Notes from my visit to a catalogue maker that supplies robotics labs and technical colleges.

They want a bench set of two six-axis collaborative robot arms with their grippers, 250 sets a year. Courses compare the two arms, so their joint orders must differ. Students use them indoors for several hours a day, among dust and knocks.

**First arm**
- Rated 6 kg at the flange, tools included.
- Lifts clean glass up to 1 kg with a reusable dry adhesive ("gecko") pad. The glass may lie up to 8 mm higher or lower than taught.
- Also grips solid objects up to 2 kg and 90 mm wide with two fingers.
- Changes from pad to fingers in under 2 s, with nobody touching it.

**Second arm**
- Rated 4 kg at the flange, tools included.
- Finds flat panels lying anywhere on the bench and lifts them by vacuum. Panels start at 110 mm square, weigh up to 3 kg and may be turned on edge.

**Both arms**
- Flange at least 750 mm from the shoulder joint, at rated load.
- Every joint at 120 degrees a second or faster; the base turns at least 240 degrees each way.
- If power fails, the arms stay up and nothing is dropped.
- Electronics reachable with hand tools, without taking the arm apart.
- The whole set under 60 kg, since staff move it between rooms.

**Must fit**
- Existing benches: four M8 bolts on a 236 mm circle for the first arm, and on a 138 mm circle for the second.
- Tool flanges to ISO 9409-1-50-4-M6, for the colleges' own tools.
- Existing control cabinets under the bench. Each gives its arm 48 V at 8 A with a CAN pair, and its tools 24 V at 1.5 A with RS-485.

The maker machines, welds, bends sheet, prints plastics and assembles in house. Regular suppliers do forgings, mouldings, extrusions, castings, springs, rubber, circuit boards and coatings.

# The design

**What the shoulders have to lift**

The worst case is an arm stretched out level. The first (white) arm has links of 390 and 375 mm and a flange 102 mm past the fifth axis, so its reach is 867 mm. The payload asks 6 × 9.81 × 0.867 = 51 N·m. The bought drive parts weigh 2.80 kg in the large size and 1.34 kg in the small. Those beyond the shoulder add about 37 N·m, which makes 88 N·m before any casting.

The second (grey) arm has links of 416 and 394 mm. With its flange pointing down it reaches 416 + 394 + 56 + 60 = 926 mm. Payload and drives ask 36 + 45 = 81 N·m. With the castings I estimate 105 to 130 N·m for the two shoulders, still to be measured.

**One joint in two sizes, with a third to come**

All twelve joints share one layout: a frameless motor, a hollow 100:1 strain wave reducer with a crossed roller bearing, a spring-applied brake, and encoders on motor and output.

| | Large | Small |
|---|---|---|
| Axes | 1 to 3 | 4 to 6 |
| Motor × 100 at 65% | 81 N·m | 27 N·m |
| Reducer, rated / peak | 67 / 157 N·m | 24 / 54 N·m |
| Speed | 140 deg/s | 225 deg/s |

A single size would be simpler. But large drives on white axes 4 to 6 would add 1.46 kg at each of three places, or 28 N·m at the shoulder. Two sizes win, though axis 2 of both arms still needs a third, larger one.

At white axis 5, 2 kg in the fingertips at about 350 mm asks 7 N·m, and about 2 kg of tools at 200 mm adds 4. The small drive is rated 24.

**Two joint orders**

The white arm's fourth axis rolls the forearm about its length. The grey arm's second, third and fourth axes are parallel. The grey arm can then use three identical wrist housings and three identical joint housings, or two once axis 2 has its larger one.

**Links: cast, with plug-in joints**

The white elbow fills a block of about 155 × 207 × 135 mm. In solid aluminium that is 11.7 kg, most of it chips. Pressure dies suit far longer runs than 250 a year. So the links are sand-cast in A356 with walls of about 4 mm, and only the seats, sockets and rims are machined. The straight upper arms are 6061 tube, 100 mm outside and 84 mm inside.

A hub on each drive plugs 12 mm into the neighbouring link and is held by radial M4 screws. The sockets that carry an arm's weight have twelve screws and only 0.02 mm of nominal clearance, so that the screws draw the collar down on the spigot. At a 96 mm socket, 157 N·m of bending puts 2 × 157 / (12 × 0.048) = 545 N on the worst screw. The stronger brakes that axis 2 needs could make it 2 × 280 / (12 × 0.048) = 972 N, so these screws must be checked again. The lighter sockets along the arms have six screws and 0.06 mm. A stretched silicone band covers each of these rows against dust.

**Pad and fingers on one wrist**

A tool rack would need a trip to the rack and back for every change. Instead a Y-shaped changer carries both grippers, each 60 degrees off the flange's axis. Half a turn of axis 6 swaps them, in 180 / 225 = 0.8 s at full speed. At 45 degrees the two 71 mm bodies would touch; at 60 their rims are 25 mm apart.

The pad is 48 mm across. At 25 kPa it holds 45 N against 9.8 N for 1 kg of glass. Its stem gives 18 mm against a spring that presses with 25 N as fitted and 50 N pushed in. The arm peels the pad off by tilting it.

The fingers hang on parallel bars, so their faces stay parallel from 0 to 2 × 55 × sin 72° = 105 mm. Their motor is rated 1.5 A, the whole of the tool supply, so its board holds it to 1.3 A. An M6 × 1 screw then draws a yoke with 345 × 1.3 / 1.5 = 299 N. The grip is weakest when shut, at about 31 N a finger. With friction of 0.5 the two hold 31 N against 20 N of weight. The screw locks itself, so the grip stays without power.

**Vacuum for panels on edge**

On edge, a panel hangs by friction alone. I allow twice the weight of 3 kg for movement, or 59 N. Four 30 mm cups rated 24 N give 4 × 24 × 0.5 = 48 N, which is too little. Nine give 108 N. At 32 mm pitch they cover 94 mm square. The pump, vent valve and vacuum switch sit in the gripper, so no air hose runs along the arm. A camera beside the flange finds the panels.

**Making the rest**

Covers are moulded ABS. The grippers' bodies are turned or milled from 6061, and the link bars are laser-cut from 304 stainless steel and reamed. Rotor shafts are 7075. Reducers, motors, brakes, encoders, cups, pump, valve, vacuum switch, adhesive film, battery unit and the camera's computer are bought. The last two aren't in the model.

**Cables**

Power and CAN run from board to board inside the arm, through a liner in each hollow shaft. The liner turns with the output, so the cable never touches the spinning rotor. Four cores share each pole, so 8 A is 2 A a core on contacts rated 3 A. The grey camera's coax runs beside them. Tool cables are strapped outside, with loops at the white elbow and the grey wrist and slack under the bench.

**Assembly and service**

Each drive is built on its reducer and slid into its casting from the output side. The links are then stacked from the foot up. The grey arm's first two housings are joined before they go on the base, which would cover their lowest screws. Every joint board lies behind a cover on three screws. To remove a board, the cables in its liner are first drawn out, then the code disc is pulled off.

**Check against the brief**

- **Reach of 750 mm at rated load:** met for size, at 867 and 926 mm. It is missed for continuous holding: 105 to 130 N·m is above the 67 N·m rating, though below the reducer's 157 N·m peak. The motor must then give up to 130 / 65 = 2.0 N·m against its rated 1.25, so passing through that pose is to be tested. To stay there, the arms rest on their brakes. Axis 2 of both arms needs a larger drive, rated for 140 N·m, in a larger housing of its own. That covers 130 plus 9 for the second arm's heavier load, so the castings must be weighed before it is chosen.
- **First arm, 6 kg:** met in the wrist, where 24 N·m carries 6 kg up to about 24 / (6 × 9.81) = 0.4 m from axis 5. At the shoulder the limit above applies.
- **Second arm, 4 kg with 3 kg of work:** missed. The vacuum gripper weighs about 1.3 kg and the camera 0.2 kg, so 3 kg of work makes 4.5 kg. Within the rating it lifts 2.5 kg. With some margin, the arm must be rated for 5 kg, which adds 1 × 9.81 × 0.926 = 9 N·m at the shoulder.
- **Glass of 1 kg:** met on paper, with 45 N, if the arm moves gently and the pad lands within about 7 mm of the glass's centre. Falling glass cuts, so the pad is sized for twice the weight there. That pulls its edge with 19.6 / 1810 × (1 + 4 × 7 / 24) = 0.0235 N/mm², or 23.5 kPa of the film's 25. A pad of 36 mm would see 49 kPa. Grip on dusty glass is to be tested.
- **Glass 8 mm higher or lower:** met. That needs 16 mm of travel and the stem gives 18, so it allows 9 mm each way if the height is taught at half travel.
- **Objects of 2 kg and 90 mm:** met, with 105 mm of opening, if they are gripped near their centre, friction is at least 0.5 and the arm moves gently.
- **Panels from 110 mm:** met for size and for grip on edge. Finding them anywhere on the bench is to be tested. All cups share one chamber, so a single uncovered cup leaks for all nine. The vacuum switch on the manifold then bars the lift, until the cups have the vacuum they are rated at.
- **Change in 2 s:** 0.8 s plus ramps, to be tested.
- **Speed:** met up to the drives' ratings, at 140 deg/s or more. The larger drive for axis 2 must reach 120 as well. Raising a stretched, loaded arm at 120 deg/s can take 140 × 2.09 / 0.65 = 450 W, above the cabinet's 384 W, so that move must be slower than asked. Is that acceptable?
- **Base turn:** met, at 360 and 270 degrees each way. The tool cables' slack is to be tested.
- **Power failure:** the large brakes hold 1.5 × 100 = 150 N·m, above the estimate for an arm at rest. With students below, axis 2 needs brakes of 2 × 140 / 100 = 2.8 N·m. Stopping a moving arm is to be tested. The fingers hold by their screw. The pad needs no power, but its film can creep, so how long it carries hanging glass must be measured. How long the cups hold with the pump off is to be tested. So a battery unit of 24 V and 1 Ah comes in the set's box and stands under the bench, in the gripper's supply. It can run the 12 W pump and the gripper's 5 W board for up to 24 / 17 = 1.4 h, and the gripper's board keeps the pump on when the cabinet falls silent.
- **Access:** met for the twelve joint boards. A gripper must be opened to reach its own board.
- **Different joint orders:** met.
- **Hours of daily use among dust and knocks:** to be tested.
- **Under 60 kg:** still open, at about 52 kg today by estimate. If the larger drives on axis 2 weigh double, they add 2 × 2.8 = 5.6 kg, which leaves about 2 kg for their housings, the battery and the camera's computer. Whether that is enough must be weighed.
- **Bench bolts:** met, but each bench also needs a hole for each arm's tool cable. May they be drilled?
- **Tool flanges:** met for the bolt pattern. Both flanges are 88 mm wide and lack the standard's 63 mm outer centring rim, which must be turned on them for tools that fit round it. On the second arm the camera and its light stand 26.5 mm past the flange's face, so on that side a college's own tool must stay within 48 mm of the axis there.
- **48 V, 8 A:** met only with a limit in the controller, still to be set up, which shares power and slows axis 2 under heavy load. One large joint at full rating and speed takes about 67 × 2.44 / 0.65 = 250 W of the 384 W.
- **Existing cabinets:** met with a small computer in the set's box, since the camera needs 12 V and a coax input besides the supplies listed. The computer stands under the bench, powers and reads the camera and reports over RS-485. Pump, valve and camera leave it 36 − 12 − 2 − 3 = 19 W of the 24 V supply. It is chosen to take 10 W at most. The gripper's board may take 5, and the battery charges on the other 4.
- **24 V, 1.5 A:** met. The finger motor would take all 1.5 A at its rating, so it is held to 1.3 A, which leaves 0.2 A for its board.

The arms have no hard stops. Near the ends of axes 3 and 4, links or tools can meet, and only the controller keeps them apart, so these axes need stops or safety-rated travel limits. The outside cable loops can also snag. Both arms need a safety-rated force limit that spares a trapped hand, and the loops elastic ties.

The model that follows doesn't have these yet, nor the larger axis 2 of either arm. Its release must wait for all of them, and for the tests named above.

design.py (build123d, millimetres) builds the pieces and their assembly, and ends with product, the parts list, where each made piece names the folder of its shop programs. Its other words: bodies: what moves as one, the first standing still; joins: how the copies of a body hold; joints: a tree, each at 0 in the pose drawn; stops: copies that meet at the end of a range; loops: pins that close a linkage; couples: gears, screws, belts and cables; springs: their two ends; cables: drawn only; order: each copy with the way it comes from, and how far; show: about six seconds of the product at work; stands: false if it is held, hung or bolted down; mounted: what a wall, door or bench holds; yearly: how many are made in a year; spec: the ratings, loads, sizes and flows of such a product; drives: what moves each axis; tools: tool points with their payload; tolerances: datums, sizes and fits that matter, by piece. Part 1 of 3:

FILE: design.py
"""Two six-axis collaborative arms on a bench. The white one carries a pad gripper and a two-finger gripper on an angled changer; the grey one a camera and a vacuum gripper."""

import functools
import math
from collections import defaultdict
from dataclasses import dataclass

from build123d import *


UP = (Align.CENTER, Align.CENTER, Align.MIN)
DOWN = (Align.CENTER, Align.CENTER, Align.MAX)
FLIP, TO_X, TO_Y = Rot(180, 0, 0), Rot(0, 90, 0), Rot(-90, 0, 0)

# Fasteners, edges and fits
M3, M4, M5, M6, M8 = 3, 4, 5, 6, 8
PITCH = {M3: 0.5, M4: 0.7, M5: 0.8, M6: 1, M8: 1.25}
CLEAR = {M3: 3.4, M4: 4.5, M5: 5.5, M6: 6.6, M8: 9}
HEAD = {M3: (5.5, 2.5), M4: (7, 3), M5: (8.5, 4), M6: (10, 5)}  # diameter and key
RECESS = {M3: 6.5, M4: 8, M5: 10, M6: 10.5}
BREAK, LEAD_IN = 0.3, 0.6
PRESS, SLIP, GLUE_GAP = 0.03, 0.06, 0.06  # on the diameter


@dataclass(frozen=True)
class Drive:
    """A joint's drive. z runs from the reducer's output face into the housing."""

    name: str
    flange_d: float
    flange_t: float
    flange_pcd: float
    screw: int
    body_d: float
    seat: float
    output_d: float
    output_pcd: float
    output_screw: int
    input_d: float
    input_bore: float
    stator_d: float
    stator_bore: float
    stack: float
    winding: float
    rotor_bore: float
    tie_pcd: float
    tie_length: float
    brake_t: float

    @property
    def stack_z(self):
        return REDUCER_BACK + PILOT_H + 1 + self.winding

    @property
    def lead_z(self):
        return self.stack_z + self.stack + LEAD_HOLE / 2 + 0.5

    @property
    def lip_z(self):
        return self.stack_z + self.stack + self.winding + 1 + BEARING_LIP

    @property
    def bearing_z(self):
        return self.lip_z + BEARING_FLOAT

    @property
    def brake_z(self):
        return self.bearing_z + BEARING_W + BEARING_FLOAT

    @property
    def back_z(self):
        return self.brake_z + self.brake_t

    @property
    def board_top(self):
        return self.back_z + STANDOFF_L + BOARD_T

    @property
    def case_d(self):
        return self.body_d - 1


LARGE = Drive("Large", flange_d=115, flange_t=9, flange_pcd=102, screw=M4, body_d=90, seat=21, output_d=76, output_pcd=57, output_screw=M5, input_d=35, input_bore=29,
              stator_d=70, stator_bore=51, stack=18, winding=5, rotor_bore=40, tie_pcd=80, tie_length=60, brake_t=15)
SMALL = Drive("Small", flange_d=84, flange_t=7, flange_pcd=74, screw=M3, body_d=64, seat=20, output_d=54, output_pcd=40, output_screw=M4, input_d=24, input_bore=19,
              stator_d=50, stator_bore=35, stack=14, winding=4, rotor_bore=26, tie_pcd=56.5, tie_length=50, brake_t=12)
RATIO, JOINT_SCREWS = 100, 6
REDUCER_BACK, PILOT_H, OUTPUT_PILOT, OUTPUT_THREAD = 48.5, 2, 6, 10  # the output's centring recess is so much wider than the input shaft
AIR_GAP, STATOR_RIM, LEAD_HOLE, LEAD_ANGLE, BRAKE_LEAD_ANGLE = 0.6, 2, 4, 300, 60
LEAD_NOTCH = 10  # lets the motor's lead pass the reducer's seat as the drive goes in
BEARING_BORE, BEARING_SPLIT, BEARING_D, BEARING_W, BEARING_LIP = 20, 23.8, 32, 7, 0.9  # 6804
BEARING_FLOAT = 0.3  # each side of the outer ring, since the reducer's input locates the shaft
SHAFT_BORE, SHAFT_NOSE, BRAKE_BORE, BRAKE_HUB_D = 14, 16, 18, 28
NOSE_PRESS = 0.04  # on the diameter; it carries the motor's and the brake's torque
ENCODER_BORE, ENCODER_D, ENCODER_T, ENCODER_RISE = 17, 26, 5, 1
STANDOFF_L, STANDOFF_AF, STANDOFF_THREAD = 8, 5.5, 5
BOARD_D, BOARD_HOLE, BOARD_T, BOARD_PCD, BOARD_SCREW_HOLE = 62, 14, 1.6, 53, 3.2
BUS_PLUG, BUS_PLUG_X = (12, 5, 8), (-20.5, 22.5)
FLANGE_PLUG, FLANGE_PLUG_SPOT = (7, 4.3, 7.3), (6, 16)
LINER_D, LINER_WALL = 12, 1  # keeps the cable off the spinning shaft, and turns the code disc with the output
LINERS = {LARGE: "Long cable liner", SMALL: "Cable liner"}
DISC_D, DISC_T, DISC_HUB_D, DISC_H, DISC_RISE = 25, 1.5, 15, 4, 3
READ_HEAD, READ_HEAD_X = (3, 3, 1), 10

# Between two links: a hub on the reducer's output sits in the next link's socket, under radial screws and a band
HUB_T, HUB_PILOT_H, SOCKET_WALL, SOCKET_FLOOR, SOCKET_LEDGE = 12, 1.5, 6, 4, 3
BAND_W, BAND_T, SEAM_GAP = 12, 1.5, 1
BAND_STRETCH = 1.6  # a band's bore is moulded so much under its collar
RADIAL_Z, RADIAL_THREAD, RADIAL_SUNK, SUNK_HEAD_D = 6, 8, 0.3, 9
HUBS = {"Wide": (LARGE, 116), "Elbow": (LARGE, 106), "Shoulder": (LARGE, 96), "Forearm": (SMALL, 88), "Wrist": (SMALL, 70)}
WIDE_HUB, ELBOW_HUB, SHOULDER_HUB, FOREARM_HUB, WRIST_HUB = (size for _, size in HUBS.values())

# Castings and covers
WALL, LEDGE_T, STOCK = 4, 8, 2
COVER_WALL, COVER_FLOOR, COVER_POCKET_D, COVER_BOSS_D, COVER_BOSS_H, DRAFT = 2.5, 2.5, 6.6, 10, 6, 1.5
TUBE_D, TUBE_BORE = 100, 84
STRAP_W, STRAP_T, NECK_STRAP_W, TUBE_STRAP_Z = 20, 2.5, 10, 118

# Barrels are rows of (along, radius); limbs are rows of (x, middle z, half height, half width)
# White arm
WHITE_SPOT, WHITE_POSE = (-395, 28), (180, 182.4, 39.4, 286.3, -116.2, -137.4)
WHITE_BASE_H, WHITE_PLATE, WHITE_PLATE_T, WHITE_PLATE_R, WHITE_BOLT_PCD = 55, 200, 11, 12, 236
WHITE_BASE = [(WHITE_PLATE_T - 2, 88), (22, 77), (32, 69), (WHITE_BASE_H - BAND_W, 65.5)]
TURRET_RISE, TURRET_REACH = 87, 107
TURRET = [(SEAM_GAP, 65.5), (45, 68.5), (90, 69), (128, 56), (152, 30), (158, 0)]
TURRET_BRANCH = [(0, TURRET_RISE, 60, 60), (50, TURRET_RISE, 65, 64.5), (TURRET_REACH - BAND_W, TURRET_RISE, 65.5, 65.5)]
SHOULDER_RISE, SHOULDER_REACH = 74, 126
SHOULDER = [(SEAM_GAP, 65.5), (50, 72), (105, 73), (150, 63), (181, 38), (190, 0)]
SHOULDER_BRANCH = [(0, 76, 66, 66), (55, 76, 64, 62), (90, 74, 58, 57), (SHOULDER_REACH - BAND_W, SHOULDER_RISE, 55.5, 55.5)]
ELBOW_RISE, ELBOW_REACH = 68, 140
ELBOW = [(SEAM_GAP, 65.5), (55, 67.5), (110, 66), (155, 55), (184, 33), (192, 0)]
ELBOW_BRANCH = [(0, 76, 70, 61), (55, 76, 70, 60), (95, 71, 63, 57.5), (ELBOW_REACH - BAND_W, ELBOW_RISE, 55.5, 55.5)]
KNUCKLE_RISE, KNUCKLE_REACH = 88, 93
KNUCKLE = [(SEAM_GAP, 51.5), (45, 56), (95, 57), (138, 49), (170, 29), (179, 0)]
KNUCKLE_BRANCH = [(-20, KNUCKLE_RISE, 50, 42), (20, KNUCKLE_RISE, 62, 59), (50, KNUCKLE_RISE, 65, 64.5), (KNUCKLE_REACH - BAND_W, KNUCKLE_RISE, 65.5, 65.5)]
WHITE_UPPER_ARM, WHITE_FOREARM = 390, 375
HEAD_RISE, HEAD_REACH = 50, 65
NECK_X, NECK_R, FOREARM_X = 224, 38, WHITE_FOREARM - KNUCKLE_RISE
FOREARM_END = [(SEAM_GAP, 48), (25, 59), (60, 63), (95, 57), (117, 36), (124, 0)]
FOREARM = [(0, 62, 50, 56), (50, 57, 52, 61), (100, 31, 60, 59), (145, -17, 60, 50), (185, -56, 45, 40), (NECK_X, -HEAD_REACH, NECK_R, NECK_R), (252, -HEAD_REACH, 44, 44), (FOREARM_X - BAND_W, -HEAD_REACH, 51.5, 51.5)]
FOREARM_LIP = (45, 55, 42)  # middle and half axes of an oval that blunts the rim where the wall runs out flat
FOREARM_COVER_TIP = (102.5, 62)  # half axes of the oval that blunts the cover there
WRIST_HEAD = [(SEAM_GAP, 47), (40, 51), (80, 52), (115, 45), (136, 26), (142, 0)]
WHITE_FLANGE_L = 52

# Grey arm
GREY_SPOT, GREY_POSE = (410, 3), (-64.5, 183.8, -41.5, -127.7, 90, 121)
GREY_BASE_H, GREY_BOLT_PCD = 71, 138
GREY_BASE = [(0, 82), (14, 79), (36, 68), (GREY_BASE_H - BAND_W, 60.5)]
JOINT_R, JOINT_RISE, JOINT_REACH, JOINT_RIM, JOINT_L = 61.5, 72, 75, 110, 155
WRIST_R, WRIST_RISE, WRIST_REACH, WRIST_RIM, WRIST_L = 47.5, 56, 60, 86, 123
RIM_SLANT, TRIM_T, TRIM_W = 20, 5, 4
CAP_SHOULDER, CAP_SHIFT, CAP_DROP, CAP_LEAN, CAP_CROWN, CAP_EDGE = 4, 3, 11, 6, 14, 6
GREY_UPPER_ARM, GREY_FOREARM, BEND_DROP, BEND_REACH = 416, 394, 61, 78
BEND = [((0, -BAND_W), 180, 60.5), ((10, -38), 158, 53), ((37, -58), 122, 41), ((BEND_REACH - BAND_W, -BEND_DROP), 90, 35.5)]  # middle, heading, radius
SPAR_SPIGOT, SPAR_L = 56, GREY_FOREARM - BEND_REACH - WRIST_REACH
SPAR_SPIGOT_L = HUB_T - 0.4  # so that only the shoulder seats
SPAR = [(0, 35.5), (70, 32), (140, 29), (200, 28.5), (235, 33), (SPAR_L, 42.5)]
GREY_FLANGE_L = 76
FOOT_T, FOOT_BOSS_D, FOOT_SEAT_W, FOOT_SEAT_L = 9, 28, 14, 20
INLET_D, INLET_PITCH, INLET_Z, INLET_FLAT_Z, INLET_SEAT_D, INLET_BOSS_D, INLET_X, INLET_WALL = 16, 1.5, 26, 12, 24, 32, 82, 10  # M16 for the arm's cable

# The sockets that carry an arm's weight fit closely, so that their screws draw the collar down on the spigot
HEAVY_SOCKETS = (WIDE_HUB, ELBOW_HUB, SHOULDER_HUB, SPAR_SPIGOT)
HEAVY_SCREWS, HEAVY_FIT = 12, 0.02  # the fit is on the diameter

# Tool flanges to ISO 9409-1-50-4-M6
FLANGE_D, FLANGE_FLOOR, FLANGE_ROOM, FLANGE_EDGE = 88, 14, 64, 3
ISO_PCD, ISO_PILOT, ISO_PILOT_DEPTH, ISO_PIN, ISO_PIN_L = 50, 31.5, 5, 6, 12
ISO_TURN = 70  # keeps bolts and pin clear of the coupling's screws
PORT_SEAT_D, PORT_FLAT, PORT_BACK = 13, 43, 22  # M8 seats for the tool socket and the free-drive buttons
WHITE_PORTS, GREY_PORTS = (270, 160), (300,)

COUPLING_D, COUPLING_SPIGOT, COUPLING_T, COUPLING_SCREWS = 71, 63, 11, 4
COUPLING_GAP, CABLE_HOLE = 0.5, 8
CHANGER_ARM, CHANGER_ANGLE, CHANGER_BOSS_D, CHANGER_BOSS_Y = 35, 60, 36, 38
CHANGER_ROOM = (71, 36, 29.5)

# Pad gripper: one round dry-adhesive pad on a sprung stem. z runs from the coupling's face to the work
PUCK_H, PUCK_EDGE, PUCK_GROOVE_Z, PUCK_GROOVE, PUCK_NOSE_D, PUCK_NOSE_Z = 34, 5, 12, 2, 30, 44
STEM_D, STEM_END, HOLDER_D, HOLDER_T, HOLDER_EDGE, PAD_D, FOAM_T, FILM_T = 22, 82, 50, 12, 3, 48, 3, 0.5
CHAMBER_D, CHAMBER_Z, BUSH_D, STEM_HEAD_D, STEM_HEAD_T, STEM_TAIL_D, PAD_STROKE, HOLDER_SEAT = 40, 24, 25, 39, 5, 18, 18, 2
LID_D, LID_T, LID_PCD, KEY_PIN_D, KEY_PIN_L, KEY_PIN_X, KEY_PIN_GRIP = 54, 3, 47, 3, 30, 16, 7
SPRING_D, SPRING_WIRE, SPRING_COILS, SPRING_FREE, SPRING_SEAT, SPRING_BORE = 12, 1.4, 20, 88, 60, 13  # 1.4 N/mm: 25 N as fitted, 50 N pushed in
SPIGOT_L = COUPLING_T - COUPLING_GAP

# Two-finger gripper: a lead screw draws a yoke, which swings two parallelograms. Outlines are (across, along)
MOUNT_T, MOUNT_BORE, MOUNT_SCREWS, MOUNT_GRIP = 16, 14, (44, 18), 10
CASE = [(33, MOUNT_T), (36, 86), (26, 104), (26, 112), (31, 126), (31, 138), (16, 160)]
CASE_T, CASE_R, CHEEK_T, CHEEK_W, CHEEK_END = 16, 8, 5, 54, 96
BAY, BAY_Y, BAY_DEPTH, BAY_R, CHANNEL_W, NOTCH_W = (56, 32), 43, 12, 3.5, 24, 10
THROAT_Y, THROAT_DEPTH, GUIDE_W, GUIDE_DEPTH, GUIDE_END = 117, 7.5, 9, 10, 148
CASE_SCREWS, CASE_DOWEL, CASE_GRIP = [(20, 66), (19, 102)], (21, 80), 10
GRIP_MOTOR_D, GRIP_MOTOR_L, GRIP_MOTOR_PCD, SPINDLE_L, SPINDLE_IN = 22, 50, 16, 33, 12
GRIP_PLATE, GRIP_PLATE_Y, GRIP_PLATE_HOLE = (30, 23.8, 4), 110, 8
CRANK_PIVOT, ROCKER_PIVOT, BAR_L, BAR_W, BAR_T, BAR_GAP = (23, 130), (10, 150), 55, 10, 3, 0.2
FINGER_ANGLE, FINGER_OPEN, LEVER_L, LEVER_W = 22, 72, 14, 8
PIN_D, PIVOT_L, LINK_PIN_L, PIN_PLAY = 4, 24, 14, 0.03
YOKE_W, YOKE_H, YOKE_SLOT = 33, 9, (8.5, 12.2)
FINGER_T, TIP_L, TIP_T, TIP_PAD = 8, 24, 6, (3, 17, 16)
FINGER_HEEL = (CRANK_PIVOT[0] - ROCKER_PIVOT[0], CRANK_PIVOT[1] - ROCKER_PIVOT[1])
TOOL_BOARD, TOOL_BOARD_PITCH, TOOL_PLUG, LOAD_PLUG, TOOL_PLUG_SPOTS = (52, 28), 44, (12, 4.5, 8), (16, 4, 7), [(0, -10.5), (0, 10.5)]

# Vacuum gripper: pump, release valve and vacuum switch hang under a manifold that feeds nine cups. z runs from the flange's face
VAC_NECK_H, VAC_SIDE, VAC_R, VAC_BOX_H, MANIFOLD_T, CUP_PLATE_T, CUP_PITCH, CUP_ROWS = 31, 100, 10, 38, 11, 8, 32, 3
VAC_NECK_TOP, VAC_NECK_PCD, VAC_WALL, VAC_FLOOR, VAC_POST, VAC_SCREW_PITCH, VAC_POCKET_R = 8, 44, 3, 4, 12, 86, 6.5
PLENUM, PLENUM_R, PLENUM_DEPTH, GASKET_T, GASKET_SQUEEZE, AIR_PORT_D = 78, 8, 3, 1, 0.2, 4
PUMP, PUMP_Y, VALVE, VALVE_Y, LUG_T, LUG_L = (64, 36, 28), 5, (30, 15, 22), 35, 3.5, 9
SWITCH, SWITCH_SPOT = (12, 10, 12), (-22, -20)
VAC_BOARD_Y, VAC_HOLES = -30, [(-40, 0), (40, -20)]  # exhaust and cable
CUP_D, CUP_H, CUP_NECK, CUP_WALL, CUP_POST, CUP_FOLD, CUP_WAIST = 30, 20, 5, 2, 8, 27.6, 19
CUP_THREAD, CUP_THREAD_PITCH, CUP_THREAD_L, CUP_HEX, CUP_HEX_H, CUP_BORE = 9.73, 0.907, 7.5, 14, 3, 3.5  # G1/8

# Wrist camera, on a flat of the grey flange
CAMERA_X, CAMERA_W, CAMERA_DEEP, CAMERA_LOW, CAMERA_TOP, CAMERA_END_R, CAMERA_EDGE = 48.5, 68, 40, -6, 101, 26, 6
CAMERA_FLAT, CAMERA_FOOT, CAMERA_FOOT_Z, CAMERA_SCREW_PITCH, CAMERA_PLATE_T, CAMERA_PLAY = 41, (24, 44), 44, 26, 7, 0.3
IMAGER, IMAGER_Z, LENS_D, LENS_HOLE, LIGHT_D, LIGHT_T = (24, 29, 24), 72, 16, 17, 32, 1.5
HOOD_SCREW_X, LIGHT_LEAD_Y = (-38, 8), 12

# Connectors and buttons, as steps of (diameter, end)
FITTING_THREAD, ARM_CABLE_D = 8, 10
ARM_CONNECTOR, CABLE_GLAND = [(23, 22), (21, 104)], [(22, 12), (16, 45)]
BOX_GLAND_D, BOX_GLAND = 12, [(16.5, 5), (15, 21)]  # M12 x 1.5
TWIN_GLAND_D, TWIN_GLAND, TWIN_GLAND_PITCH = 20, [(26.5, 6), (24, 27)], 6  # M20 x 1.5 with an insert for two cables
BUTTON, LIT_BUTTON, TOOL_CONNECTOR = [(12, 2), (9, 3)], [(12.5, 8), (10, 12)], [(12.5, 22)]


def ring_of(pcd, count, start=0):
    return [Rot(0, 0, start + 360 * k / count) * Pos(pcd / 2, 0) for k in range(count)]


def at(z, spots, turn=Rot()):
    return [Pos(0, 0, z) * spot * turn for spot in spots]


def rod(d, low, high, place=Location()):
    return Solid.make_cylinder(d / 2, high - low, Plane(place).offset(low))


def drill(spots, d, depth):
    """Cuts a hole down from each place, in the part that is being built."""
    with Locations(*spots):
        Cylinder(d / 2, depth, align=DOWN, mode=Mode.SUBTRACT)


def countersink(spots, depth):
    cone, hole = SUNK_HEAD_D + 4 * RADIAL_SUNK, CLEAR[M4]
    tool = Solid.revolve(half_section((0, RADIAL_SUNK), (0, -depth - 1), (hole, -depth - 1), (hole, RADIAL_SUNK - (cone - hole) / 2), (cone, RADIAL_SUNK)).face(), 360, Axis.Z)
    add([spot * Rot(0, 0, 90) * tool for spot in spots], mode=Mode.SUBTRACT)


def grid(x_pitch, y_pitch, columns=2, rows=2):
    return list(GridLocations(x_pitch, y_pitch, columns, rows).local_locations)


def half_section(*corners):
    """Half the section of a round piece, from its corners (diameter, z) or (diameter, z, chamfer)."""
    points = [Vector(corner[0] / 2, corner[1]) for corner in corners]
    outline = []
    for k, (point, corner) in enumerate(zip(points, corners)):
        neighbours = points[k - 1], points[(k + 1) % len(points)]
        outline += [point + (other - point).normalized() * corner[2] for other in neighbours] if len(corner) > 2 else [point]
    with BuildSketch(Plane.XZ) as half:
        with BuildLine():
            Polyline(outline, close=True)
        make_face()
    return half.sketch


def barrel(rows, wall=0.0):
    """A smooth round body along z, less a wall. A last radius of 0 closes it in a dome."""
    domed = rows[-1][1] == 0

    def curve(points):
        return Edge.make_spline(points, [(points[1] - points[0]).normalized(), Vector(1, 0, 0)] if domed else None)

    points = [Vector(-radius, 0, z) for z, radius in rows]
    if wall:
        points = [point + Vector(0, 1, 0).cross(curve(points).tangent_at(point)) * wall for point in points]
    first, last = (Vector(0, 0, point.Z) for point in (points[0], points[-1]))
    corners = [points[0], first, last] + [points[-1]] * (not domed)
    return Solid.revolve(Face(Wire([curve(points), *Wire.make_polygon(corners, close=False).edges()])), 360, Axis.Z)


def limb(rows, wall=0.0):
    """A smooth body along x through oval sections, less a wall."""
    ovals = []
    for k, (x, z, high, wide) in enumerate(rows):
        before, after = rows[max(k - 1, 0)], rows[min(k + 1, len(rows) - 1)]
        top, bottom = (wall * math.hypot(1, (after[1] - before[1] + side * (after[2] - before[2])) / (after[0] - before[0])) for side in (1, -1))
        plane = Plane((x, 0, z + (bottom - top) / 2), x_dir=(0, 0, -1), z_dir=(1, 0, 0))
        stretch = Matrix([[high - (top + bottom) / 2, 0, 0, 0], [0, wide - wall, 0, 0], [0, 0, 1, 0]])
        ovals.append(plane * Wire.make_circle(1).transform_geometry(stretch))
    return Solid.make_loft(ovals)


def heading(x, z, angle):
    """A place whose z is turned from +z toward +x."""
    return Pos(x, 0, z) * Rot(0, angle, 0)


@dataclass(frozen=True, eq=False)
class Socket:
    """A bore for a hub, tube or spigot. The place lies in its mouth and looks out."""

    place: Location
    bore: float
    wall: float = SOCKET_WALL
    depth: float = HUB_T
    banded: bool = True

    @property
    def collar(self):
        return self.bore + 2 * self.wall

    @property
    def screws(self):
        return radial_spots(self.place, self.bore, self.collar)


@dataclass(frozen=True, eq=False)
class Link:
    """A hollow casting, symmetric about y = 0. Its drive goes in at the origin, and a cover closes its rim."""

    bodies: object
    drive: Drive = None
    nose_d: float = 0
    sockets: tuple = ()
    rim: Location = None
    cover_spots: tuple = ()
    blend: float = 0
    lip: tuple = ()

    @property
    def cover_screws(self):
        return [Pos(x, side * y) for x, y in self.cover_spots for side in ((1, -1) if y else (1,))]


def radial_spots(place, bore, d=None):
    """The screws of a socket of that bore, on its bore or on another diameter."""
    count = HEAVY_SCREWS if bore in HEAVY_SOCKETS else COUPLING_SCREWS if bore == COUPLING_SPIGOT else JOINT_SCREWS
    return [place * spot for spot in at(-RADIAL_Z, ring_of(d or bore, count, 180 / count), TO_X)]


def spigot_d(bore):
    return bore - (HEAVY_FIT if bore in HEAVY_SOCKETS else SLIP)


def coupling_socket(place):
    return Socket(place, COUPLING_SPIGOT, (COUPLING_D - COUPLING_SPIGOT) / 2, COUPLING_T, False)


def flange_spots(drive):
    return ring_of(drive.flange_pcd, JOINT_SCREWS, 30)


def notch_spot(drive):
    return Rot(0, 0, LEAD_ANGLE) * Pos(drive.body_d / 2, 0)


def sculpted(barrel_rows, limb_rows):
    return lambda wall: [barrel(barrel_rows, wall), limb(limb_rows, wall)]


def branch(hub, rise, reach, wall):
    return rod(hub + 2 * (SOCKET_WALL + BAND_T - wall), 0, reach - BAND_W, heading(0, rise, 90))


def tee(radius, length, hub, rise, reach):
    return lambda wall: [rod(2 * (radius - wall), SEAM_GAP, length, Rot(0, 0, 180)), branch(hub, rise, reach, wall)]


def bend_bodies(wall):
    return [Solid.make_loft([Wire.make_circle(radius - 1.1 * wall, Plane(heading(*middle, angle))) for middle, angle, radius in BEND])]


def head_bodies(wall):
    return [barrel(WRIST_HEAD, wall), branch(WRIST_HUB, HEAD_RISE, HEAD_REACH, wall)]


def changer_bodies(wall):
    waist_d, end_d, y = CHANGER_ROOM if wall else (COUPLING_SPIGOT, CHANGER_BOSS_D, CHANGER_BOSS_Y)
    arm_d = COUPLING_SPIGOT - 2 * SOCKET_LEDGE if wall else COUPLING_D
    boss = Solid.revolve(half_section((0, -y), (end_d, -y), (waist_d, 0), (end_d, y), (0, y)).face(), 360, Axis.Z)
    return [TO_Y * boss, *[rod(arm_d, CHANGER_BOSS_D / 4, CHANGER_ARM, heading(0, 0, angle)) for angle in CHANGER_HEADINGS]]


CHANGER_HEADINGS = (180, CHANGER_ANGLE, -CHANGER_ANGLE)
LINKS = {
    "Turret": Link(sculpted(TURRET, TURRET_BRANCH), LARGE, 131, [Socket(heading(TURRET_REACH, TURRET_RISE, 90), WIDE_HUB)], heading(-32, 119, -45), [(-46, 0), (23, 40)], 14),
    "Shoulder": Link(sculpted(SHOULDER, SHOULDER_BRANCH), LARGE, 135, [Socket(heading(SHOULDER_REACH, SHOULDER_RISE, 90), SHOULDER_HUB)], heading(0, 135, -14), [(-67, 0), (30, 51)], 18),
    "Elbow": Link(sculpted(ELBOW, ELBOW_BRANCH), LARGE, 129, [Socket(heading(ELBOW_REACH, ELBOW_RISE, 90), SHOULDER_HUB)], heading(0, 134, -20), [(-63, 0), (27, 50)], 18),
    "Knuckle": Link(sculpted(KNUCKLE, KNUCKLE_BRANCH), SMALL, 105, [Socket(heading(KNUCKLE_REACH, KNUCKLE_RISE, 90), WIDE_HUB)], heading(0, 142, -24), [(-51, 0), (16, 34)], 20),
    "Forearm": Link(sculpted(FOREARM_END, FOREARM), SMALL, 108, [Socket(heading(FOREARM_X, -HEAD_REACH, 90), FOREARM_HUB)], heading(0, 88, 0), [(-53, 0), (45, 42)], 24, FOREARM_LIP),
    "Wrist head": Link(head_bodies, SMALL, 96, [Socket(heading(HEAD_REACH, HEAD_RISE, 90), WRIST_HUB)], heading(0, 100, 0), [(-42, 0), (21, 36.5)]),
    "Joint housing": Link(tee(JOINT_R, JOINT_L, SHOULDER_HUB, JOINT_RISE, JOINT_REACH), LARGE, 122, [Socket(heading(JOINT_REACH, JOINT_RISE, 90), SHOULDER_HUB)], heading(0, JOINT_RIM, -RIM_SLANT), [(-58, 0), (26, 49)], 5),
    "Wrist housing": Link(tee(WRIST_R, WRIST_L, WRIST_HUB, WRIST_RISE, WRIST_REACH), SMALL, 93, [Socket(heading(WRIST_REACH, WRIST_RISE, 90), WRIST_HUB)], heading(0, WRIST_RIM, -RIM_SLANT), [(-43, 0), (14, 38.5)], 5),
    "Elbow bend": Link(bend_bodies, sockets=[Socket(Location(), ELBOW_HUB), Socket(heading(BEND_REACH, -BEND_DROP, 90), SPAR_SPIGOT)]),
    "Tool changer": Link(changer_bodies, sockets=[coupling_socket(heading(0, 0, angle) * Pos(0, 0, CHANGER_ARM)) for angle in CHANGER_HEADINGS]),
}


def flowing(bodies, blend):
    """The bodies as one, with a blend where they meet."""
    with BuildPart() as whole:
        add(bodies)
        if blend:
            curved = [face for face in whole.faces() if face.geom_type != GeomType.PLANE]
            fillet([edge for edge in whole.edges() if sum(edge in face.edges() for face in curved) == 2], blend)
    return whole.part


@functools.cache
def skin(link):
    return flowing(link.bodies(0), link.blend)


def beyond(place, offset=0.0):
    return rod(600, offset, 300, place)


@functools.cache
def room(link):
    """What the sand core leaves free."""
    drive = link.drive
    with BuildPart() as core:
        add(flowing(link.bodies(WALL), link.blend and link.blend + WALL))
        if drive:
            add(rod(link.nose_d, -WALL, drive.seat + LEDGE_T), mode=Mode.SUBTRACT)
            add(rod(drive.body_d - 2 * STOCK, -WALL, drive.seat + LEDGE_T + 1))
        for socket in link.sockets:
            add(rod(socket.collar + WALL, -socket.depth - SOCKET_FLOOR, 0, socket.place), mode=Mode.SUBTRACT)
        for socket in link.sockets:
            add(rod(socket.bore - 2 * SOCKET_LEDGE, -socket.depth - SOCKET_FLOOR - 1, 2 * WALL, socket.place))
        if link.lip:
            with BuildSketch(link.rim * Pos(link.lip[0], 0)):
                Ellipse(*link.lip[1:])
            extrude(amount=2 * WALL, both=True)
        for spot in link.cover_screws:
            add(rod(COVER_BOSS_D, -COVER_BOSS_H, 10 * COVER_BOSS_H, link.rim * spot), mode=Mode.SUBTRACT)
    return core.part


def machine_socket(socket):
    drill([socket.place], socket.bore, socket.depth)
    countersink(socket.screws, socket.wall)


def cast_link(name):
    link = LINKS[name]
    drive = link.drive
    with BuildPart() as casting:
        add(skin(link))
        if link.rim:
            add(beyond(link.rim), mode=Mode.SUBTRACT)
        for socket in link.sockets:
            if socket.banded:
                add(rod(socket.collar, -socket.depth - 1, 0, socket.place))
        add(room(link), mode=Mode.SUBTRACT)
        if drive:
            drill([FLIP], drive.flange_d + 1, drive.seat)
            drill([FLIP], drive.body_d, drive.seat + LEDGE_T + 0.5)
            drill(at(drive.seat, [notch_spot(drive)], FLIP), LEAD_NOTCH, LEDGE_T + 0.5)
            drill(at(drive.seat, flange_spots(drive), FLIP), drive.screw, LEDGE_T + 0.5)
            drill([link.rim * spot for spot in link.cover_screws], M3, COVER_BOSS_H)
        for socket in link.sockets:
            machine_socket(socket)
    return casting.part


def make_turret():
    return cast_link("Turret")


def make_shoulder():
    return cast_link("Shoulder")


def make_elbow():
    return cast_link("Elbow")


def make_knuckle():
    return cast_link("Knuckle")


def make_forearm():
    return cast_link("Forearm")


def make_wrist_head():
    return cast_link("Wrist head")


def make_joint_housing():
    return cast_link("Joint housing")


def make_wrist_housing():
    return cast_link("Wrist housing")


def make_elbow_bend():
    return cast_link("Elbow bend")


CHANGER_INLET = Pos(0, CHANGER_BOSS_Y) * TO_Y


def make_tool_changer():
    with BuildPart() as changer:
        add(cast_link("Tool changer"))
        drill([CHANGER_INLET], TWIN_GLAND_D, 3 * WALL)
    return changer.part


# Bases
INLET = heading(INLET_X, INLET_Z, 90)
WHITE_BASE_SOCKET, GREY_BASE_SOCKET = Socket(Pos(0, 0, WHITE_BASE_H), WIDE_HUB), Socket(Pos(0, 0, GREY_BASE_H), ELBOW_HUB)
WHITE_BOLTS, GREY_BOLTS = ring_of(WHITE_BOLT_PCD, 4, 45), ring_of(GREY_BOLT_PCD, 4, 45)


def base_skin(rows, plate):
    lean, top = math.tan(math.radians(2 * DRAFT)), INLET_Z + INLET_BOSS_D / 2
    with BuildPart() as boss:
        for z in (0, top):
            with BuildSketch(Plane.XY.offset(z)):
                Rectangle(INLET_X + 2 * STOCK - lean * z, INLET_BOSS_D + 2 * lean * (INLET_Z - z), align=(Align.MIN, Align.CENTER))
        loft()
        fillet(boss.edges().filter_by(Axis.X).group_by(Axis.Z)[-1], INLET_SEAT_D / 2)
    with BuildPart() as base:
        add([barrel(rows), boss.part])
        if plate:
            with BuildSketch():
                RectangleRounded(plate, plate, WHITE_PLATE_R)
            extrude(amount=WHITE_PLATE_T, taper=2 * DRAFT)
    return base.part


def base_room(rows, socket, bolts):
    height = socket.place.position.Z
    with BuildPart() as core:
        add(barrel([(z, radius - 1.3 * WALL) for z, radius in rows]))
        add(rod(2 * (rows[0][1] - 2 * WALL), -WALL, rows[0][0] + 1))
        add(beyond(socket.place, -socket.depth - SOCKET_FLOOR), mode=Mode.SUBTRACT)
        add(rod(socket.bore - 2 * SOCKET_LEDGE, INLET_Z, height + WALL))
        with Locations((INLET_X - INLET_WALL, 0, 0)):
            Box(INLET_BOSS_D, INLET_BOSS_D, 2 * INLET_Z, align=(Align.MIN, Align.CENTER, Align.CENTER), mode=Mode.SUBTRACT)
        add(rod(INLET_SEAT_D - 1, -INLET_X, -INLET_WALL, INLET))
        drill(at(height, bolts), FOOT_BOSS_D, 2 * height)
    return core.part


def cast_base(rows, socket, bolts, plate=0):
    height = socket.place.position.Z
    with BuildPart() as base:
        add(base_skin(rows, plate))
        add(rod(socket.collar, -socket.depth - 1, 0, socket.place))
        add(base_room(rows, socket, bolts), mode=Mode.SUBTRACT)
        machine_socket(socket)
        with BuildSketch(*at(FOOT_T, bolts)):
            SlotCenterPoint((FOOT_SEAT_L / 2, 0), (0, 0), FOOT_SEAT_W)
        extrude(amount=height, mode=Mode.SUBTRACT)
        drill(at(FOOT_T, bolts), CLEAR[M8], FOOT_T)
        with Locations((INLET_X, 0, INLET_FLAT_Z)):
            Box(INLET_X, INLET_X, height, align=(Align.MIN, Align.CENTER, Align.MIN), mode=Mode.SUBTRACT)
        drill([INLET], INLET_D, INLET_WALL + 1)
    return base.part


def make_square_base():
    return cast_base(WHITE_BASE, WHITE_BASE_SOCKET, WHITE_BOLTS, WHITE_PLATE)


def make_round_base():
    return cast_base(GREY_BASE, GREY_BASE_SOCKET, GREY_BOLTS)


# Tubes
WHITE_TUBE_L, GREY_TUBE_L = WHITE_UPPER_ARM - SHOULDER_REACH - ELBOW_REACH, GREY_UPPER_ARM - 2 * JOINT_REACH


def tube_spots(length, near=SHOULDER_HUB, far=SHOULDER_HUB):
    return radial_spots(Location(), near) + radial_spots(Pos(0, 0, length) * FLIP, far)


def arm_tube(length):
    spigot = spigot_d(SHOULDER_HUB)
    with BuildPart() as tube:
        revolve(half_section((TUBE_BORE, -HUB_T), (spigot, -HUB_T, LEAD_IN), (spigot, SEAM_GAP), (TUBE_D, SEAM_GAP), (TUBE_D, length - SEAM_GAP),
                             (spigot, length - SEAM_GAP), (spigot, length + HUB_T, LEAD_IN), (TUBE_BORE, length + HUB_T)), Axis.Z)
        drill(tube_spots(length), M4, RADIAL_THREAD)
    return tube.part


def make_short_tube():
    return arm_tube(WHITE_TUBE_L)


def make_long_tube():
    return arm_tube(GREY_TUBE_L)


def spar_room(past):
    near, far = ((spigot - 2 * SOCKET_WALL) / 2 for spigot in (SPAR_SPIGOT, WRIST_HUB))
    flare = SPAR[-2][0]
    with BuildPart() as core:
        add(barrel([(0, near), *[(z, radius - WALL) for z, radius in SPAR[1:-2]], (flare, far)]))
        add([rod(2 * near, -HUB_T - past, 0, Rot(0, 0, 180)), rod(2 * far, flare, SPAR_L + HUB_T + past, Rot(0, 0, 180))])
    return core.part


def make_forearm_spar():
    with BuildPart() as spar:
        add(barrel(SPAR))
        for place, spigot in ((Location(), SPAR_SPIGOT), (Pos(0, 0, SPAR_L) * FLIP, WRIST_HUB)):
            revolve(place * half_section((0, -SPAR_SPIGOT_L), (spigot_d(spigot), -SPAR_SPIGOT_L, LEAD_IN), (spigot_d(spigot), WALL), (0, WALL)), Axis.Z)
        add(spar_room(1), mode=Mode.SUBTRACT)
        drill(tube_spots(SPAR_L, SPAR_SPIGOT, WRIST_HUB), M4, RADIAL_THREAD)
    return spar.part


# Covers stand on z = 0, where their moulds part
CAPS = {"Joint housing": (JOINT_R, JOINT_L), "Wrist housing": (WRIST_R, WRIST_L)}


def rim_oval(radius, wall=0.0):
    stretch = Matrix([[radius / math.cos(math.radians(RIM_SLANT)) - wall, 0, 0, 0], [0, radius - wall, 0, 0], [0, 0, 1, 0]])
    return Wire.make_circle(1).transform_geometry(stretch)


def cover_body(name, wall=0.0):
    link = LINKS[name]
    if name not in CAPS:
        return link.rim.inverse() * flowing(link.bodies(wall), link.blend and link.blend + wall) & beyond(Location())
    radius, length = CAPS[name]
    barrel_place = (link.rim * Pos(0, 0, TRIM_T)).inverse()
    shoulder = Wire.make_circle(radius - CAP_SHOULDER - wall, Plane(barrel_place * heading(-CAP_SHIFT, length - CAP_DROP - wall / 2, -CAP_LEAN)))
    crown = Wire.make_circle(radius - CAP_CROWN - wall / 2, Plane(barrel_place * Pos(-CAP_SHIFT, 0, length - wall)))
    with BuildPart() as cap:
        add(Solid.make_loft([rim_oval(radius, wall), shoulder, crown], ruled=True))
        fillet(cap.faces().filter_by(GeomType.PLANE).sort_by(SortBy.AREA)[0].edges(), CAP_EDGE - wall)
    return cap.part


def screw_cones(name, d, low):
    height = 10 * COVER_BOSS_H
    return [spot * Solid.make_cone(d / 2, d / 2 + height * math.tan(math.radians(DRAFT)), height) for spot in at(low, LINKS[name].cover_screws)]


def cover_room(name):
    return cover_body(name, COVER_WALL).cut(*screw_cones(name, COVER_BOSS_D, -1))


def cover_outside(name):
    with BuildPart() as cover:
        add(cover_body(name))
        if LINKS[name].lip:
            for z in (-1, 10 * COVER_BOSS_H):
                with BuildSketch(Plane.XY.offset(z)):
                    Ellipse(*[half - z * math.tan(math.radians(2 * DRAFT)) for half in FOREARM_COVER_TIP], rotation=180)
            loft(mode=Mode.INTERSECT)
        add(screw_cones(name, COVER_POCKET_D, COVER_FLOOR), mode=Mode.SUBTRACT)
        drill(at(COVER_FLOOR, LINKS[name].cover_screws), CLEAR[M3], COVER_FLOOR)
    return cover.part


def moulded_cover(name):
    with BuildPart() as cover:
        add(cover_outside(name))
        add(cover_room(name), mode=Mode.SUBTRACT)
    return cover.part


def make_turret_cover():
    return moulded_cover("Turret")


def make_shoulder_cover():
    return moulded_cover("Shoulder")


def make_elbow_cover():
    return moulded_cover("Elbow")


def make_knuckle_cover():
    return moulded_cover("Knuckle")


def make_forearm_cover():
    return moulded_cover("Forearm")


def make_wrist_head_cover():
    return moulded_cover("Wrist head")


def make_joint_housing_cover():
    return moulded_cover("Joint housing")


def make_wrist_housing_cover():
    return moulded_cover("Wrist housing")


def rim_ring(name):
    """The bright guard ring between a grey housing and its cap."""
    radius = CAPS[name][0]
    long = radius / math.cos(math.radians(RIM_SLANT))
    with BuildPart() as ring:
        with BuildSketch():
            Ellipse(long, radius)
            Ellipse(long - TRIM_W, radius - TRIM_W, mode=Mode.SUBTRACT)
            with Locations(*LINKS[name].cover_screws):
                Circle(COVER_BOSS_D / 2 + 0.5)
                Circle(CLEAR[M4] / 2, mode=Mode.SUBTRACT)
        extrude(amount=TRIM_T)
    return ring.part


def make_joint_housing_ring():
    return rim_ring("Joint housing")


def make_wrist_housing_ring():
    return rim_ring("Wrist housing")


def band_bore(hub):
    return hub + 2 * SOCKET_WALL - BAND_STRETCH


def make_band(hub):
    """A silicone band that seals a socket's screws."""
    return make_ring(band_bore(hub), hub + 2 * (SOCKET_WALL + BAND_T), BAND_W)


# Made parts of a drive
def tie_spots(drive):
    return ring_of(drive.tie_pcd, 3, 30)


def hub_spots(drive):
    return ring_of(drive.output_pcd, JOINT_SCREWS)


def lead_spot(drive):
    return Rot(0, 0, LEAD_ANGLE) * heading(drive.case_d / 2, drive.lead_z, 90)


BOARD_SPOTS = ring_of(BOARD_PCD, 3, 90)


def shaft_steps(drive):
    """Diameter and end of each step: nose, collar, rotor, spacer, bearing, brake hub, encoder ring."""
    face = REDUCER_BACK + PILOT_H + 1
    return [(drive.input_bore + NOSE_PRESS, face), (drive.rotor_bore + 3, drive.stack_z), (drive.rotor_bore - GLUE_GAP, drive.stack_z + drive.stack), (BEARING_BORE + 3, drive.bearing_z),
            (BEARING_BORE + PRESS / 3, drive.brake_z), (BRAKE_BORE + 2 * PRESS, drive.back_z + ENCODER_RISE), (ENCODER_BORE - GLUE_GAP, drive.back_z + ENCODER_RISE + ENCODER_T)]


def make_rotor_shaft(drive):
    steps = shaft_steps(drive)
    starts = [steps[0][1] - SHAFT_NOSE, *(end for _, end in steps)]
    with BuildPart() as shaft:
        revolve(half_section((SHAFT_BORE, starts[0]), *[(d, z) for (d, end), start in zip(steps, starts) for z in (start, end)], (SHAFT_BORE, starts[-1])), Axis.Z)
        ends = [(steps[0][0], starts[0]), steps[2], *steps[4:]]
        chamfer([edge for edge in shaft.edges().filter_by(GeomType.CIRCLE) if any(math.dist((2 * edge.radius, edge.arc_center.Z), end) < 1e-3 for end in ends)], BREAK)
    return shaft.part


def case_bores(drive):
    """Diameter and end of each bore: stator, end winding, lip."""
    return [(drive.stator_d + GLUE_GAP, drive.stack_z + drive.stack), (drive.stator_d - STATOR_RIM, drive.lip_z - BEARING_LIP), (BEARING_D - 3, drive.lip_z)]


def make_motor_case(drive):
    with BuildPart() as case:
        with Locations((0, 0, REDUCER_BACK)):
            Cylinder(drive.case_d / 2, drive.brake_z - REDUCER_BACK, align=UP)
        for d, end in case_bores(drive):
            drill([FLIP], d, end)
        drill([Pos(0, 0, drive.brake_z)], BEARING_D, BEARING_W + 2 * BEARING_FLOAT)
        levels = case.edges().filter_by(GeomType.CIRCLE).group_by(Axis.Z)
        chamfer(levels[0] + levels[-1], BREAK)
        drill(at(drive.brake_z, tie_spots(drive)), CLEAR[drive.screw], drive.brake_z)
        drill([lead_spot(drive)], LEAD_HOLE, (drive.case_d - drive.stator_bore) / 2)
    return case.part


def make_hub(name):
    drive, d = HUBS[name]
    pilot = drive.input_d + OUTPUT_PILOT - SLIP
    with BuildPart() as hub:
        revolve(half_section((LINER_D + GLUE_GAP, -HUB_T), (spigot_d(d), -HUB_T, LEAD_IN), (spigot_d(d), 0, BREAK), (pilot, 0), (pilot, HUB_PILOT_H, BREAK), (LINER_D + GLUE_GAP, HUB_PILOT_H)), Axis.Z)
        drill(hub_spots(drive), CLEAR[drive.output_screw], HUB_T)
        drill(at(-HUB_T, hub_spots(drive), FLIP), RECESS[drive.output_screw], drive.output_screw + 0.5)
        drill(radial_spots(Location(), d), M4, RADIAL_THREAD)
    return hub.part


def make_cable_liner(drive):
    return make_ring(LINER_D - 2 * LINER_WALL, LINER_D, HUB_T + drive.board_top + DISC_RISE + DISC_H)


def make_joint_board():
    with BuildPart() as board:
        Cylinder(BOARD_D / 2, BOARD_T, align=UP)
        Hole(BOARD_HOLE / 2)
        drill(at(BOARD_T, BOARD_SPOTS), BOARD_SCREW_HOLE, BOARD_T)
    return board.part


# Tool flanges and the coupling
FLANGE_SOCKET = Socket(FLIP, WRIST_HUB)
ISO_SPOTS, ISO_PIN_SPOT = ring_of(ISO_PCD, 4, ISO_TURN), ring_of(ISO_PCD, 1, ISO_TURN - 45)
CAMERA_SEAT = heading(CAMERA_FLAT, CAMERA_FOOT_Z, 90)
CAMERA_SCREWS = grid(CAMERA_SCREW_PITCH, 0, rows=1)


def port_spots(length, angles):
    return [Rot(0, 0, angle) * heading(PORT_FLAT, length - PORT_BACK, 90) for angle in angles]


def tool_flange(length, ports):
    collar, floor = FLANGE_SOCKET.collar, length - FLANGE_FLOOR
    with BuildPart() as flange:
        revolve(half_section((0, floor), (FLANGE_ROOM, floor), (FLANGE_ROOM, HUB_T), (WRIST_HUB, HUB_T), (WRIST_HUB, 0), (collar, 0), (collar, BAND_W), (FLANGE_D, BAND_W, LEAD_IN),
                             (FLANGE_D, length, FLANGE_EDGE), (ISO_PILOT, length), (ISO_PILOT, length - ISO_PILOT_DEPTH), (0, length - ISO_PILOT_DEPTH)), Axis.Z)
        countersink(FLANGE_SOCKET.screws, SOCKET_WALL)
        drill(at(length, ISO_SPOTS), M6, FLANGE_FLOOR)
        drill(at(length, ISO_PIN_SPOT), ISO_PIN + PIN_PLAY, FLANGE_FLOOR)
        drill([spot * FLIP for spot in port_spots(length, ports)], PORT_SEAT_D, STOCK)
        drill(port_spots(length, ports), M8, PORT_SEAT_D)
    return flange.part


def make_tool_flange():
    return tool_flange(WHITE_FLANGE_L, WHITE_PORTS)


def make_camera_flange():
    with BuildPart() as flange:
        add(tool_flange(GREY_FLANGE_L, GREY_PORTS))
        with Locations(CAMERA_SEAT):
            Box(CAMERA_FOOT[1] + 2 * CAMERA_PLAY, FLANGE_D, FLANGE_D, align=UP, mode=Mode.SUBTRACT)
        drill([CAMERA_SEAT * spot for spot in CAMERA_SCREWS], M4, CAMERA_FLAT - FLANGE_ROOM / 2 + 1)
        drill([CAMERA_SEAT], CABLE_HOLE, CAMERA_FLAT)
    return flange.part


COUPLING_HOLES = radial_spots(Pos(0, 0, COUPLING_GAP) * FLIP, COUPLING_SPIGOT)
SPIGOT_HOLES = radial_spots(Location(), COUPLING_SPIGOT)


def make_coupling_plate():
    top = COUPLING_T + COUPLING_GAP
    with BuildPart() as plate:
        revolve(half_section((0, 1 - ISO_PILOT_DEPTH), (ISO_PILOT - SLIP, 1 - ISO_PILOT_DEPTH, LEAD_IN), (ISO_PILOT - SLIP, 0), (COUPLING_SPIGOT - SLIP, 0, BREAK), (COUPLING_SPIGOT - SLIP, top, LEAD_IN), (0, top)), Axis.Z)
        drill(at(top, ISO_SPOTS), CLEAR[M6], top)
        drill(at(top, ISO_SPOTS), RECESS[M6], M6 + 0.5)
        drill(at(top, ISO_PIN_SPOT), ISO_PIN - PRESS, top)
        drill(COUPLING_HOLES, M4, RADIAL_THREAD)
    return plate.part


# Pad gripper
LID_SPOTS, KEY_SPOT = ring_of(LID_PCD, 4), Pos(KEY_PIN_X, 0)


def make_pad_body():
    groove = [(COUPLING_D, PUCK_GROOVE_Z), (COUPLING_D - PUCK_GROOVE, PUCK_GROOVE_Z), (COUPLING_D - PUCK_GROOVE, PUCK_GROOVE_Z + PUCK_GROOVE), (COUPLING_D, PUCK_GROOVE_Z + PUCK_GROOVE)]
    with BuildPart() as puck:
        revolve(half_section((CHAMBER_D, -SPIGOT_L), (COUPLING_SPIGOT - SLIP, -SPIGOT_L, LEAD_IN), (COUPLING_SPIGOT - SLIP, 0), (COUPLING_D, 0, LEAD_IN), *groove, (COUPLING_D, PUCK_H, PUCK_EDGE),
                             (PUCK_NOSE_D, PUCK_H), (PUCK_NOSE_D, PUCK_NOSE_Z, 1), (BUSH_D, PUCK_NOSE_Z), (BUSH_D, CHAMBER_Z), (CHAMBER_D, CHAMBER_Z)), Axis.Z)
        drill(SPIGOT_HOLES, M4, RADIAL_THREAD)
        drill(at(-SPIGOT_L, LID_SPOTS, FLIP), M3, 2 * M3)
        drill(at(CHAMBER_Z, [KEY_SPOT], FLIP), KEY_PIN_D - PRESS, KEY_PIN_GRIP)
    return puck.part


def make_pad_stem():
    tail, head = PAD_STROKE - SPIGOT_L, CHAMBER_Z - STEM_HEAD_T
    with BuildPart() as stem:
        revolve(half_section((0, SPRING_SEAT), (SPRING_BORE, SPRING_SEAT), (SPRING_BORE, tail), (STEM_TAIL_D, tail, BREAK), (STEM_TAIL_D, head), (STEM_HEAD_D, head), (STEM_HEAD_D, CHAMBER_Z, BREAK),
                             (STEM_D - SLIP, CHAMBER_Z), (STEM_D - SLIP, STEM_END, LEAD_IN), (0, STEM_END)), Axis.Z)
        drill(at(CHAMBER_Z, [KEY_SPOT]), CLEAR[KEY_PIN_D], STEM_HEAD_T)
        drill([Pos(0, 0, STEM_END)], M5, 2 * M5)
    return stem.part


def make_pad_holder():
    with BuildPart() as holder:
        revolve(half_section((0, 0), (HOLDER_D, 0, HOLDER_EDGE), (HOLDER_D, HOLDER_T, BREAK), (0, HOLDER_T)), Axis.Z)
        Hole(CLEAR[M5] / 2)
        drill([FLIP], STEM_D, HOLDER_SEAT)
        drill([Pos(0, 0, HOLDER_T)], RECESS[M5], M5 + 0.5)
    return holder.part


def make_pad_lid():
    with BuildPart() as lid:
        Cylinder(LID_D / 2, LID_T, align=UP)
        drill(at(LID_T, LID_SPOTS), CLEAR[M3], LID_T)
    return lid.part


def make_pad_foam():
    return make_ring(0, PAD_D, FOAM_T)


# Two-finger gripper. Its case, bars and yoke lie with y along the tool
MOUNT_SPOTS, TOOL_BOARD_SPOTS, GRIP_MOTOR_SPOTS = grid(*MOUNT_SCREWS), grid(TOOL_BOARD_PITCH, 0, rows=1), grid(GRIP_MOTOR_PCD, 0, rows=1)
CASE_END_SPOTS = [Pos(side * MOUNT_SCREWS[0] / 2, MOUNT_T, -MOUNT_SCREWS[1] / 2) * TO_Y * FLIP for side in (-1, 1)]
PIVOT_SPOTS = [Pos(side * x, y) for side in (1, -1) for x, y in (CRANK_PIVOT, ROCKER_PIVOT)]
LEVER_END = Rot(0, 0, FINGER_OPEN / 2) * Pos(-LEVER_L, 0)


def yoke_y(angle):
    return CRANK_PIVOT[1] + LEVER_L * math.sin(math.radians(angle - FINGER_OPEN / 2))


def make_gripper_mount():
    with BuildPart() as mount:
        revolve(half_section((MOUNT_BORE, -SPIGOT_L), (COUPLING_SPIGOT - SLIP, -SPIGOT_L, LEAD_IN), (COUPLING_SPIGOT - SLIP, 0), (COUPLING_D, 0, LEAD_IN), (COUPLING_D, MOUNT_T, LEAD_IN), (MOUNT_BORE, MOUNT_T)), Axis.Z)
        drill(at(MOUNT_T, MOUNT_SPOTS), CLEAR[M4], MOUNT_T)
        drill(at(MOUNT_T - MOUNT_GRIP, MOUNT_SPOTS), RECESS[M4], 2 * MOUNT_T)
        drill(SPIGOT_HOLES, M4, RADIAL_THREAD)
    return mount.part


def case_sketch():
    with BuildSketch() as outline:
        Polygon(*CASE, *[(-x, y) for x, y in CASE[::-1]], align=None)
        fillet([corner for corner in outline.vertices() if corner.Y > MOUNT_T + 1], CASE_R)
        fillet([corner for corner in outline.vertices() if corner.Y < MOUNT_T + 1], 1)
    return outline.sketch


def cheek_sketch():
    with BuildSketch() as outline:
        with Locations((0, MOUNT_T + 1)):
            Rectangle(CHEEK_W, CHEEK_END - MOUNT_T - 1, align=(Align.CENTER, Align.MIN))
        fillet(outline.vertices().group_by(Axis.Y)[-1], CHEEK_W / 2 - 1)
        fillet(outline.vertices().group_by(Axis.Y)[0], BAY_R)
    return outline.sketch


def case_pockets():
    """Middle, width, length, corner radius and depth of the board's bay, the motor's channel, the cable's notch, the plate's slot and the yoke's guide."""
    return [(BAY_Y, *BAY, BAY_R, BAY_DEPTH), ((BAY_Y + THROAT_Y + 3) / 2, CHANNEL_W, THROAT_Y + 3 - BAY_Y, BAY_R, BAY_DEPTH), (MOUNT_T + 6, NOTCH_W, 3 * NOTCH_W, BAY_R, NOTCH_W / 2),
            (GRIP_PLATE_Y + GRIP_PLATE[2] / 2, GRIP_PLATE[0] + 3.6, GRIP_PLATE[2] + 0.1, 1.7, BAY_DEPTH), ((THROAT_Y - 4 + GUIDE_END) / 2, GUIDE_W, GUIDE_END - THROAT_Y + 4, BAY_R, GUIDE_DEPTH)]

def make_gripper_case():
    """One half; the other is the same, turned over."""
    with BuildPart() as case:
        extrude(case_sketch(), -CASE_T)
        extrude(cheek_sketch(), -CASE_T - CHEEK_T)
        for y, width, length, radius, depth in case_pockets():
            with BuildSketch(Pos(0, y)):
                RectangleRounded(width, length, radius)
            extrude(amount=-depth, mode=Mode.SUBTRACT)
        with Locations((0, THROAT_Y)):
            Box(COUPLING_D, COUPLING_D, THROAT_DEPTH, align=(Align.CENTER, Align.MIN, Align.MAX), mode=Mode.SUBTRACT)
        drill(PIVOT_SPOTS, PIN_D + PIN_PLAY, CASE_T)
        drill([Pos(CASE_DOWEL)], PIN_D - PRESS, CASE_T + CHEEK_T)
        drill([Pos(-CASE_DOWEL[0], CASE_DOWEL[1])], PIN_D + PIN_PLAY, CASE_T + CHEEK_T)
        drill([Pos(x, y) for x, y in CASE_SCREWS], M3, RADIAL_THREAD)
        drill([Pos(-x, y) for x, y in CASE_SCREWS], CLEAR[M3], CASE_T)
        drill([Pos(-x, y, -CASE_GRIP) for x, y in CASE_SCREWS], RECESS[M3], CASE_T)
        drill([Pos(0, BAY_Y) * spot for spot in TOOL_BOARD_SPOTS], M3, BAY_DEPTH + 2 * M3)
        drill(CASE_END_SPOTS, M4, RADIAL_THREAD)
    return case.part


def make_motor_plate():
    with BuildPart() as plate:
        with BuildSketch():
            RectangleRounded(*GRIP_PLATE[:2], 1)
        extrude(amount=GRIP_PLATE[2])
        Hole(GRIP_PLATE_HOLE / 2)
        drill(at(GRIP_PLATE[2], GRIP_MOTOR_SPOTS), CLEAR[M3], GRIP_PLATE[2])
    return plate.part


def yoke_sketch():
    with BuildSketch() as outline:
        RectangleRounded(YOKE_W, YOKE_H, 1)
        with Locations(*grid(sum(YOKE_SLOT), 0, rows=1)):
            SlotCenterToCenter(YOKE_SLOT[1] - YOKE_SLOT[0], PIN_D + SLIP, mode=Mode.SUBTRACT)
    return outline.sketch


def make_yoke():
    """The lead screw's nut. Its middle slides in the case's guides, and its slots take the cranks' pins."""
    with BuildPart() as yoke:
        extrude(yoke_sketch(), FINGER_T / 2, both=True)
        with BuildSketch():
            RectangleRounded(GUIDE_W - 0.1, YOKE_H, 1)
        extrude(amount=GUIDE_DEPTH - 0.1, both=True)
        drill([Pos(0, YOKE_H / 2) * TO_Y], M6, YOKE_H)
    return yoke.part


def finger_bar(lever):
    with BuildPart() as bar:
        with BuildSketch():
            SlotCenterPoint((0, BAR_L / 2), (0, BAR_L), BAR_W)
            if lever:
                SlotCenterPoint(LEVER_END.position / 2, LEVER_END.position, LEVER_W)
        extrude(amount=BAR_T)
        drill(at(BAR_T, [Pos(), Pos(0, BAR_L)] + [LEVER_END] * lever), PIN_D - PRESS, BAR_T)
    return bar.part


def make_crank_bar():
    return finger_bar(True)


def make_rocker_bar():
    return finger_bar(False)


def make_finger():
    """Shut, the pads of the two fingers meet on the tool's axis."""
    with BuildPart() as finger:
        with BuildSketch():
            SlotCenterPoint(Vector(FINGER_HEEL) / 2, (0, 0), BAR_W)
            with Locations((TIP_PAD[0] - ROCKER_PIVOT[0], 0)):
                RectangleRounded(TIP_T, TIP_L, 1, align=(Align.MIN, Align.MIN))
        extrude(amount=FINGER_T)
        drill(at(FINGER_T, [Pos(), Pos(FINGER_HEEL)]), PIN_D + PIN_PLAY, FINGER_T)
    return finger.part


def make_finger_pad():
    with BuildPart() as pad:
        with BuildSketch():
            RectangleRounded(*TIP_PAD[1:], 2)
        extrude(amount=TIP_PAD[0])
    return pad.part


def make_tool_board():
    with BuildPart() as board:
        with BuildSketch():
            RectangleRounded(*TOOL_BOARD, 2)
        extrude(amount=BOARD_T)
        drill(at(BOARD_T, TOOL_BOARD_SPOTS), BOARD_SCREW_HOLE, BOARD_T)
    return board.part


# Vacuum gripper
VAC_SOCKET = coupling_socket(Pos(0, 0, COUPLING_GAP) * FLIP)
VAC_NECK_SPOTS, VAC_SCREW_SPOTS, CUP_SPOTS = ring_of(VAC_NECK_PCD, 4, 45), grid(VAC_SCREW_PITCH, VAC_SCREW_PITCH), grid(CUP_PITCH, CUP_PITCH, CUP_ROWS, CUP_ROWS)
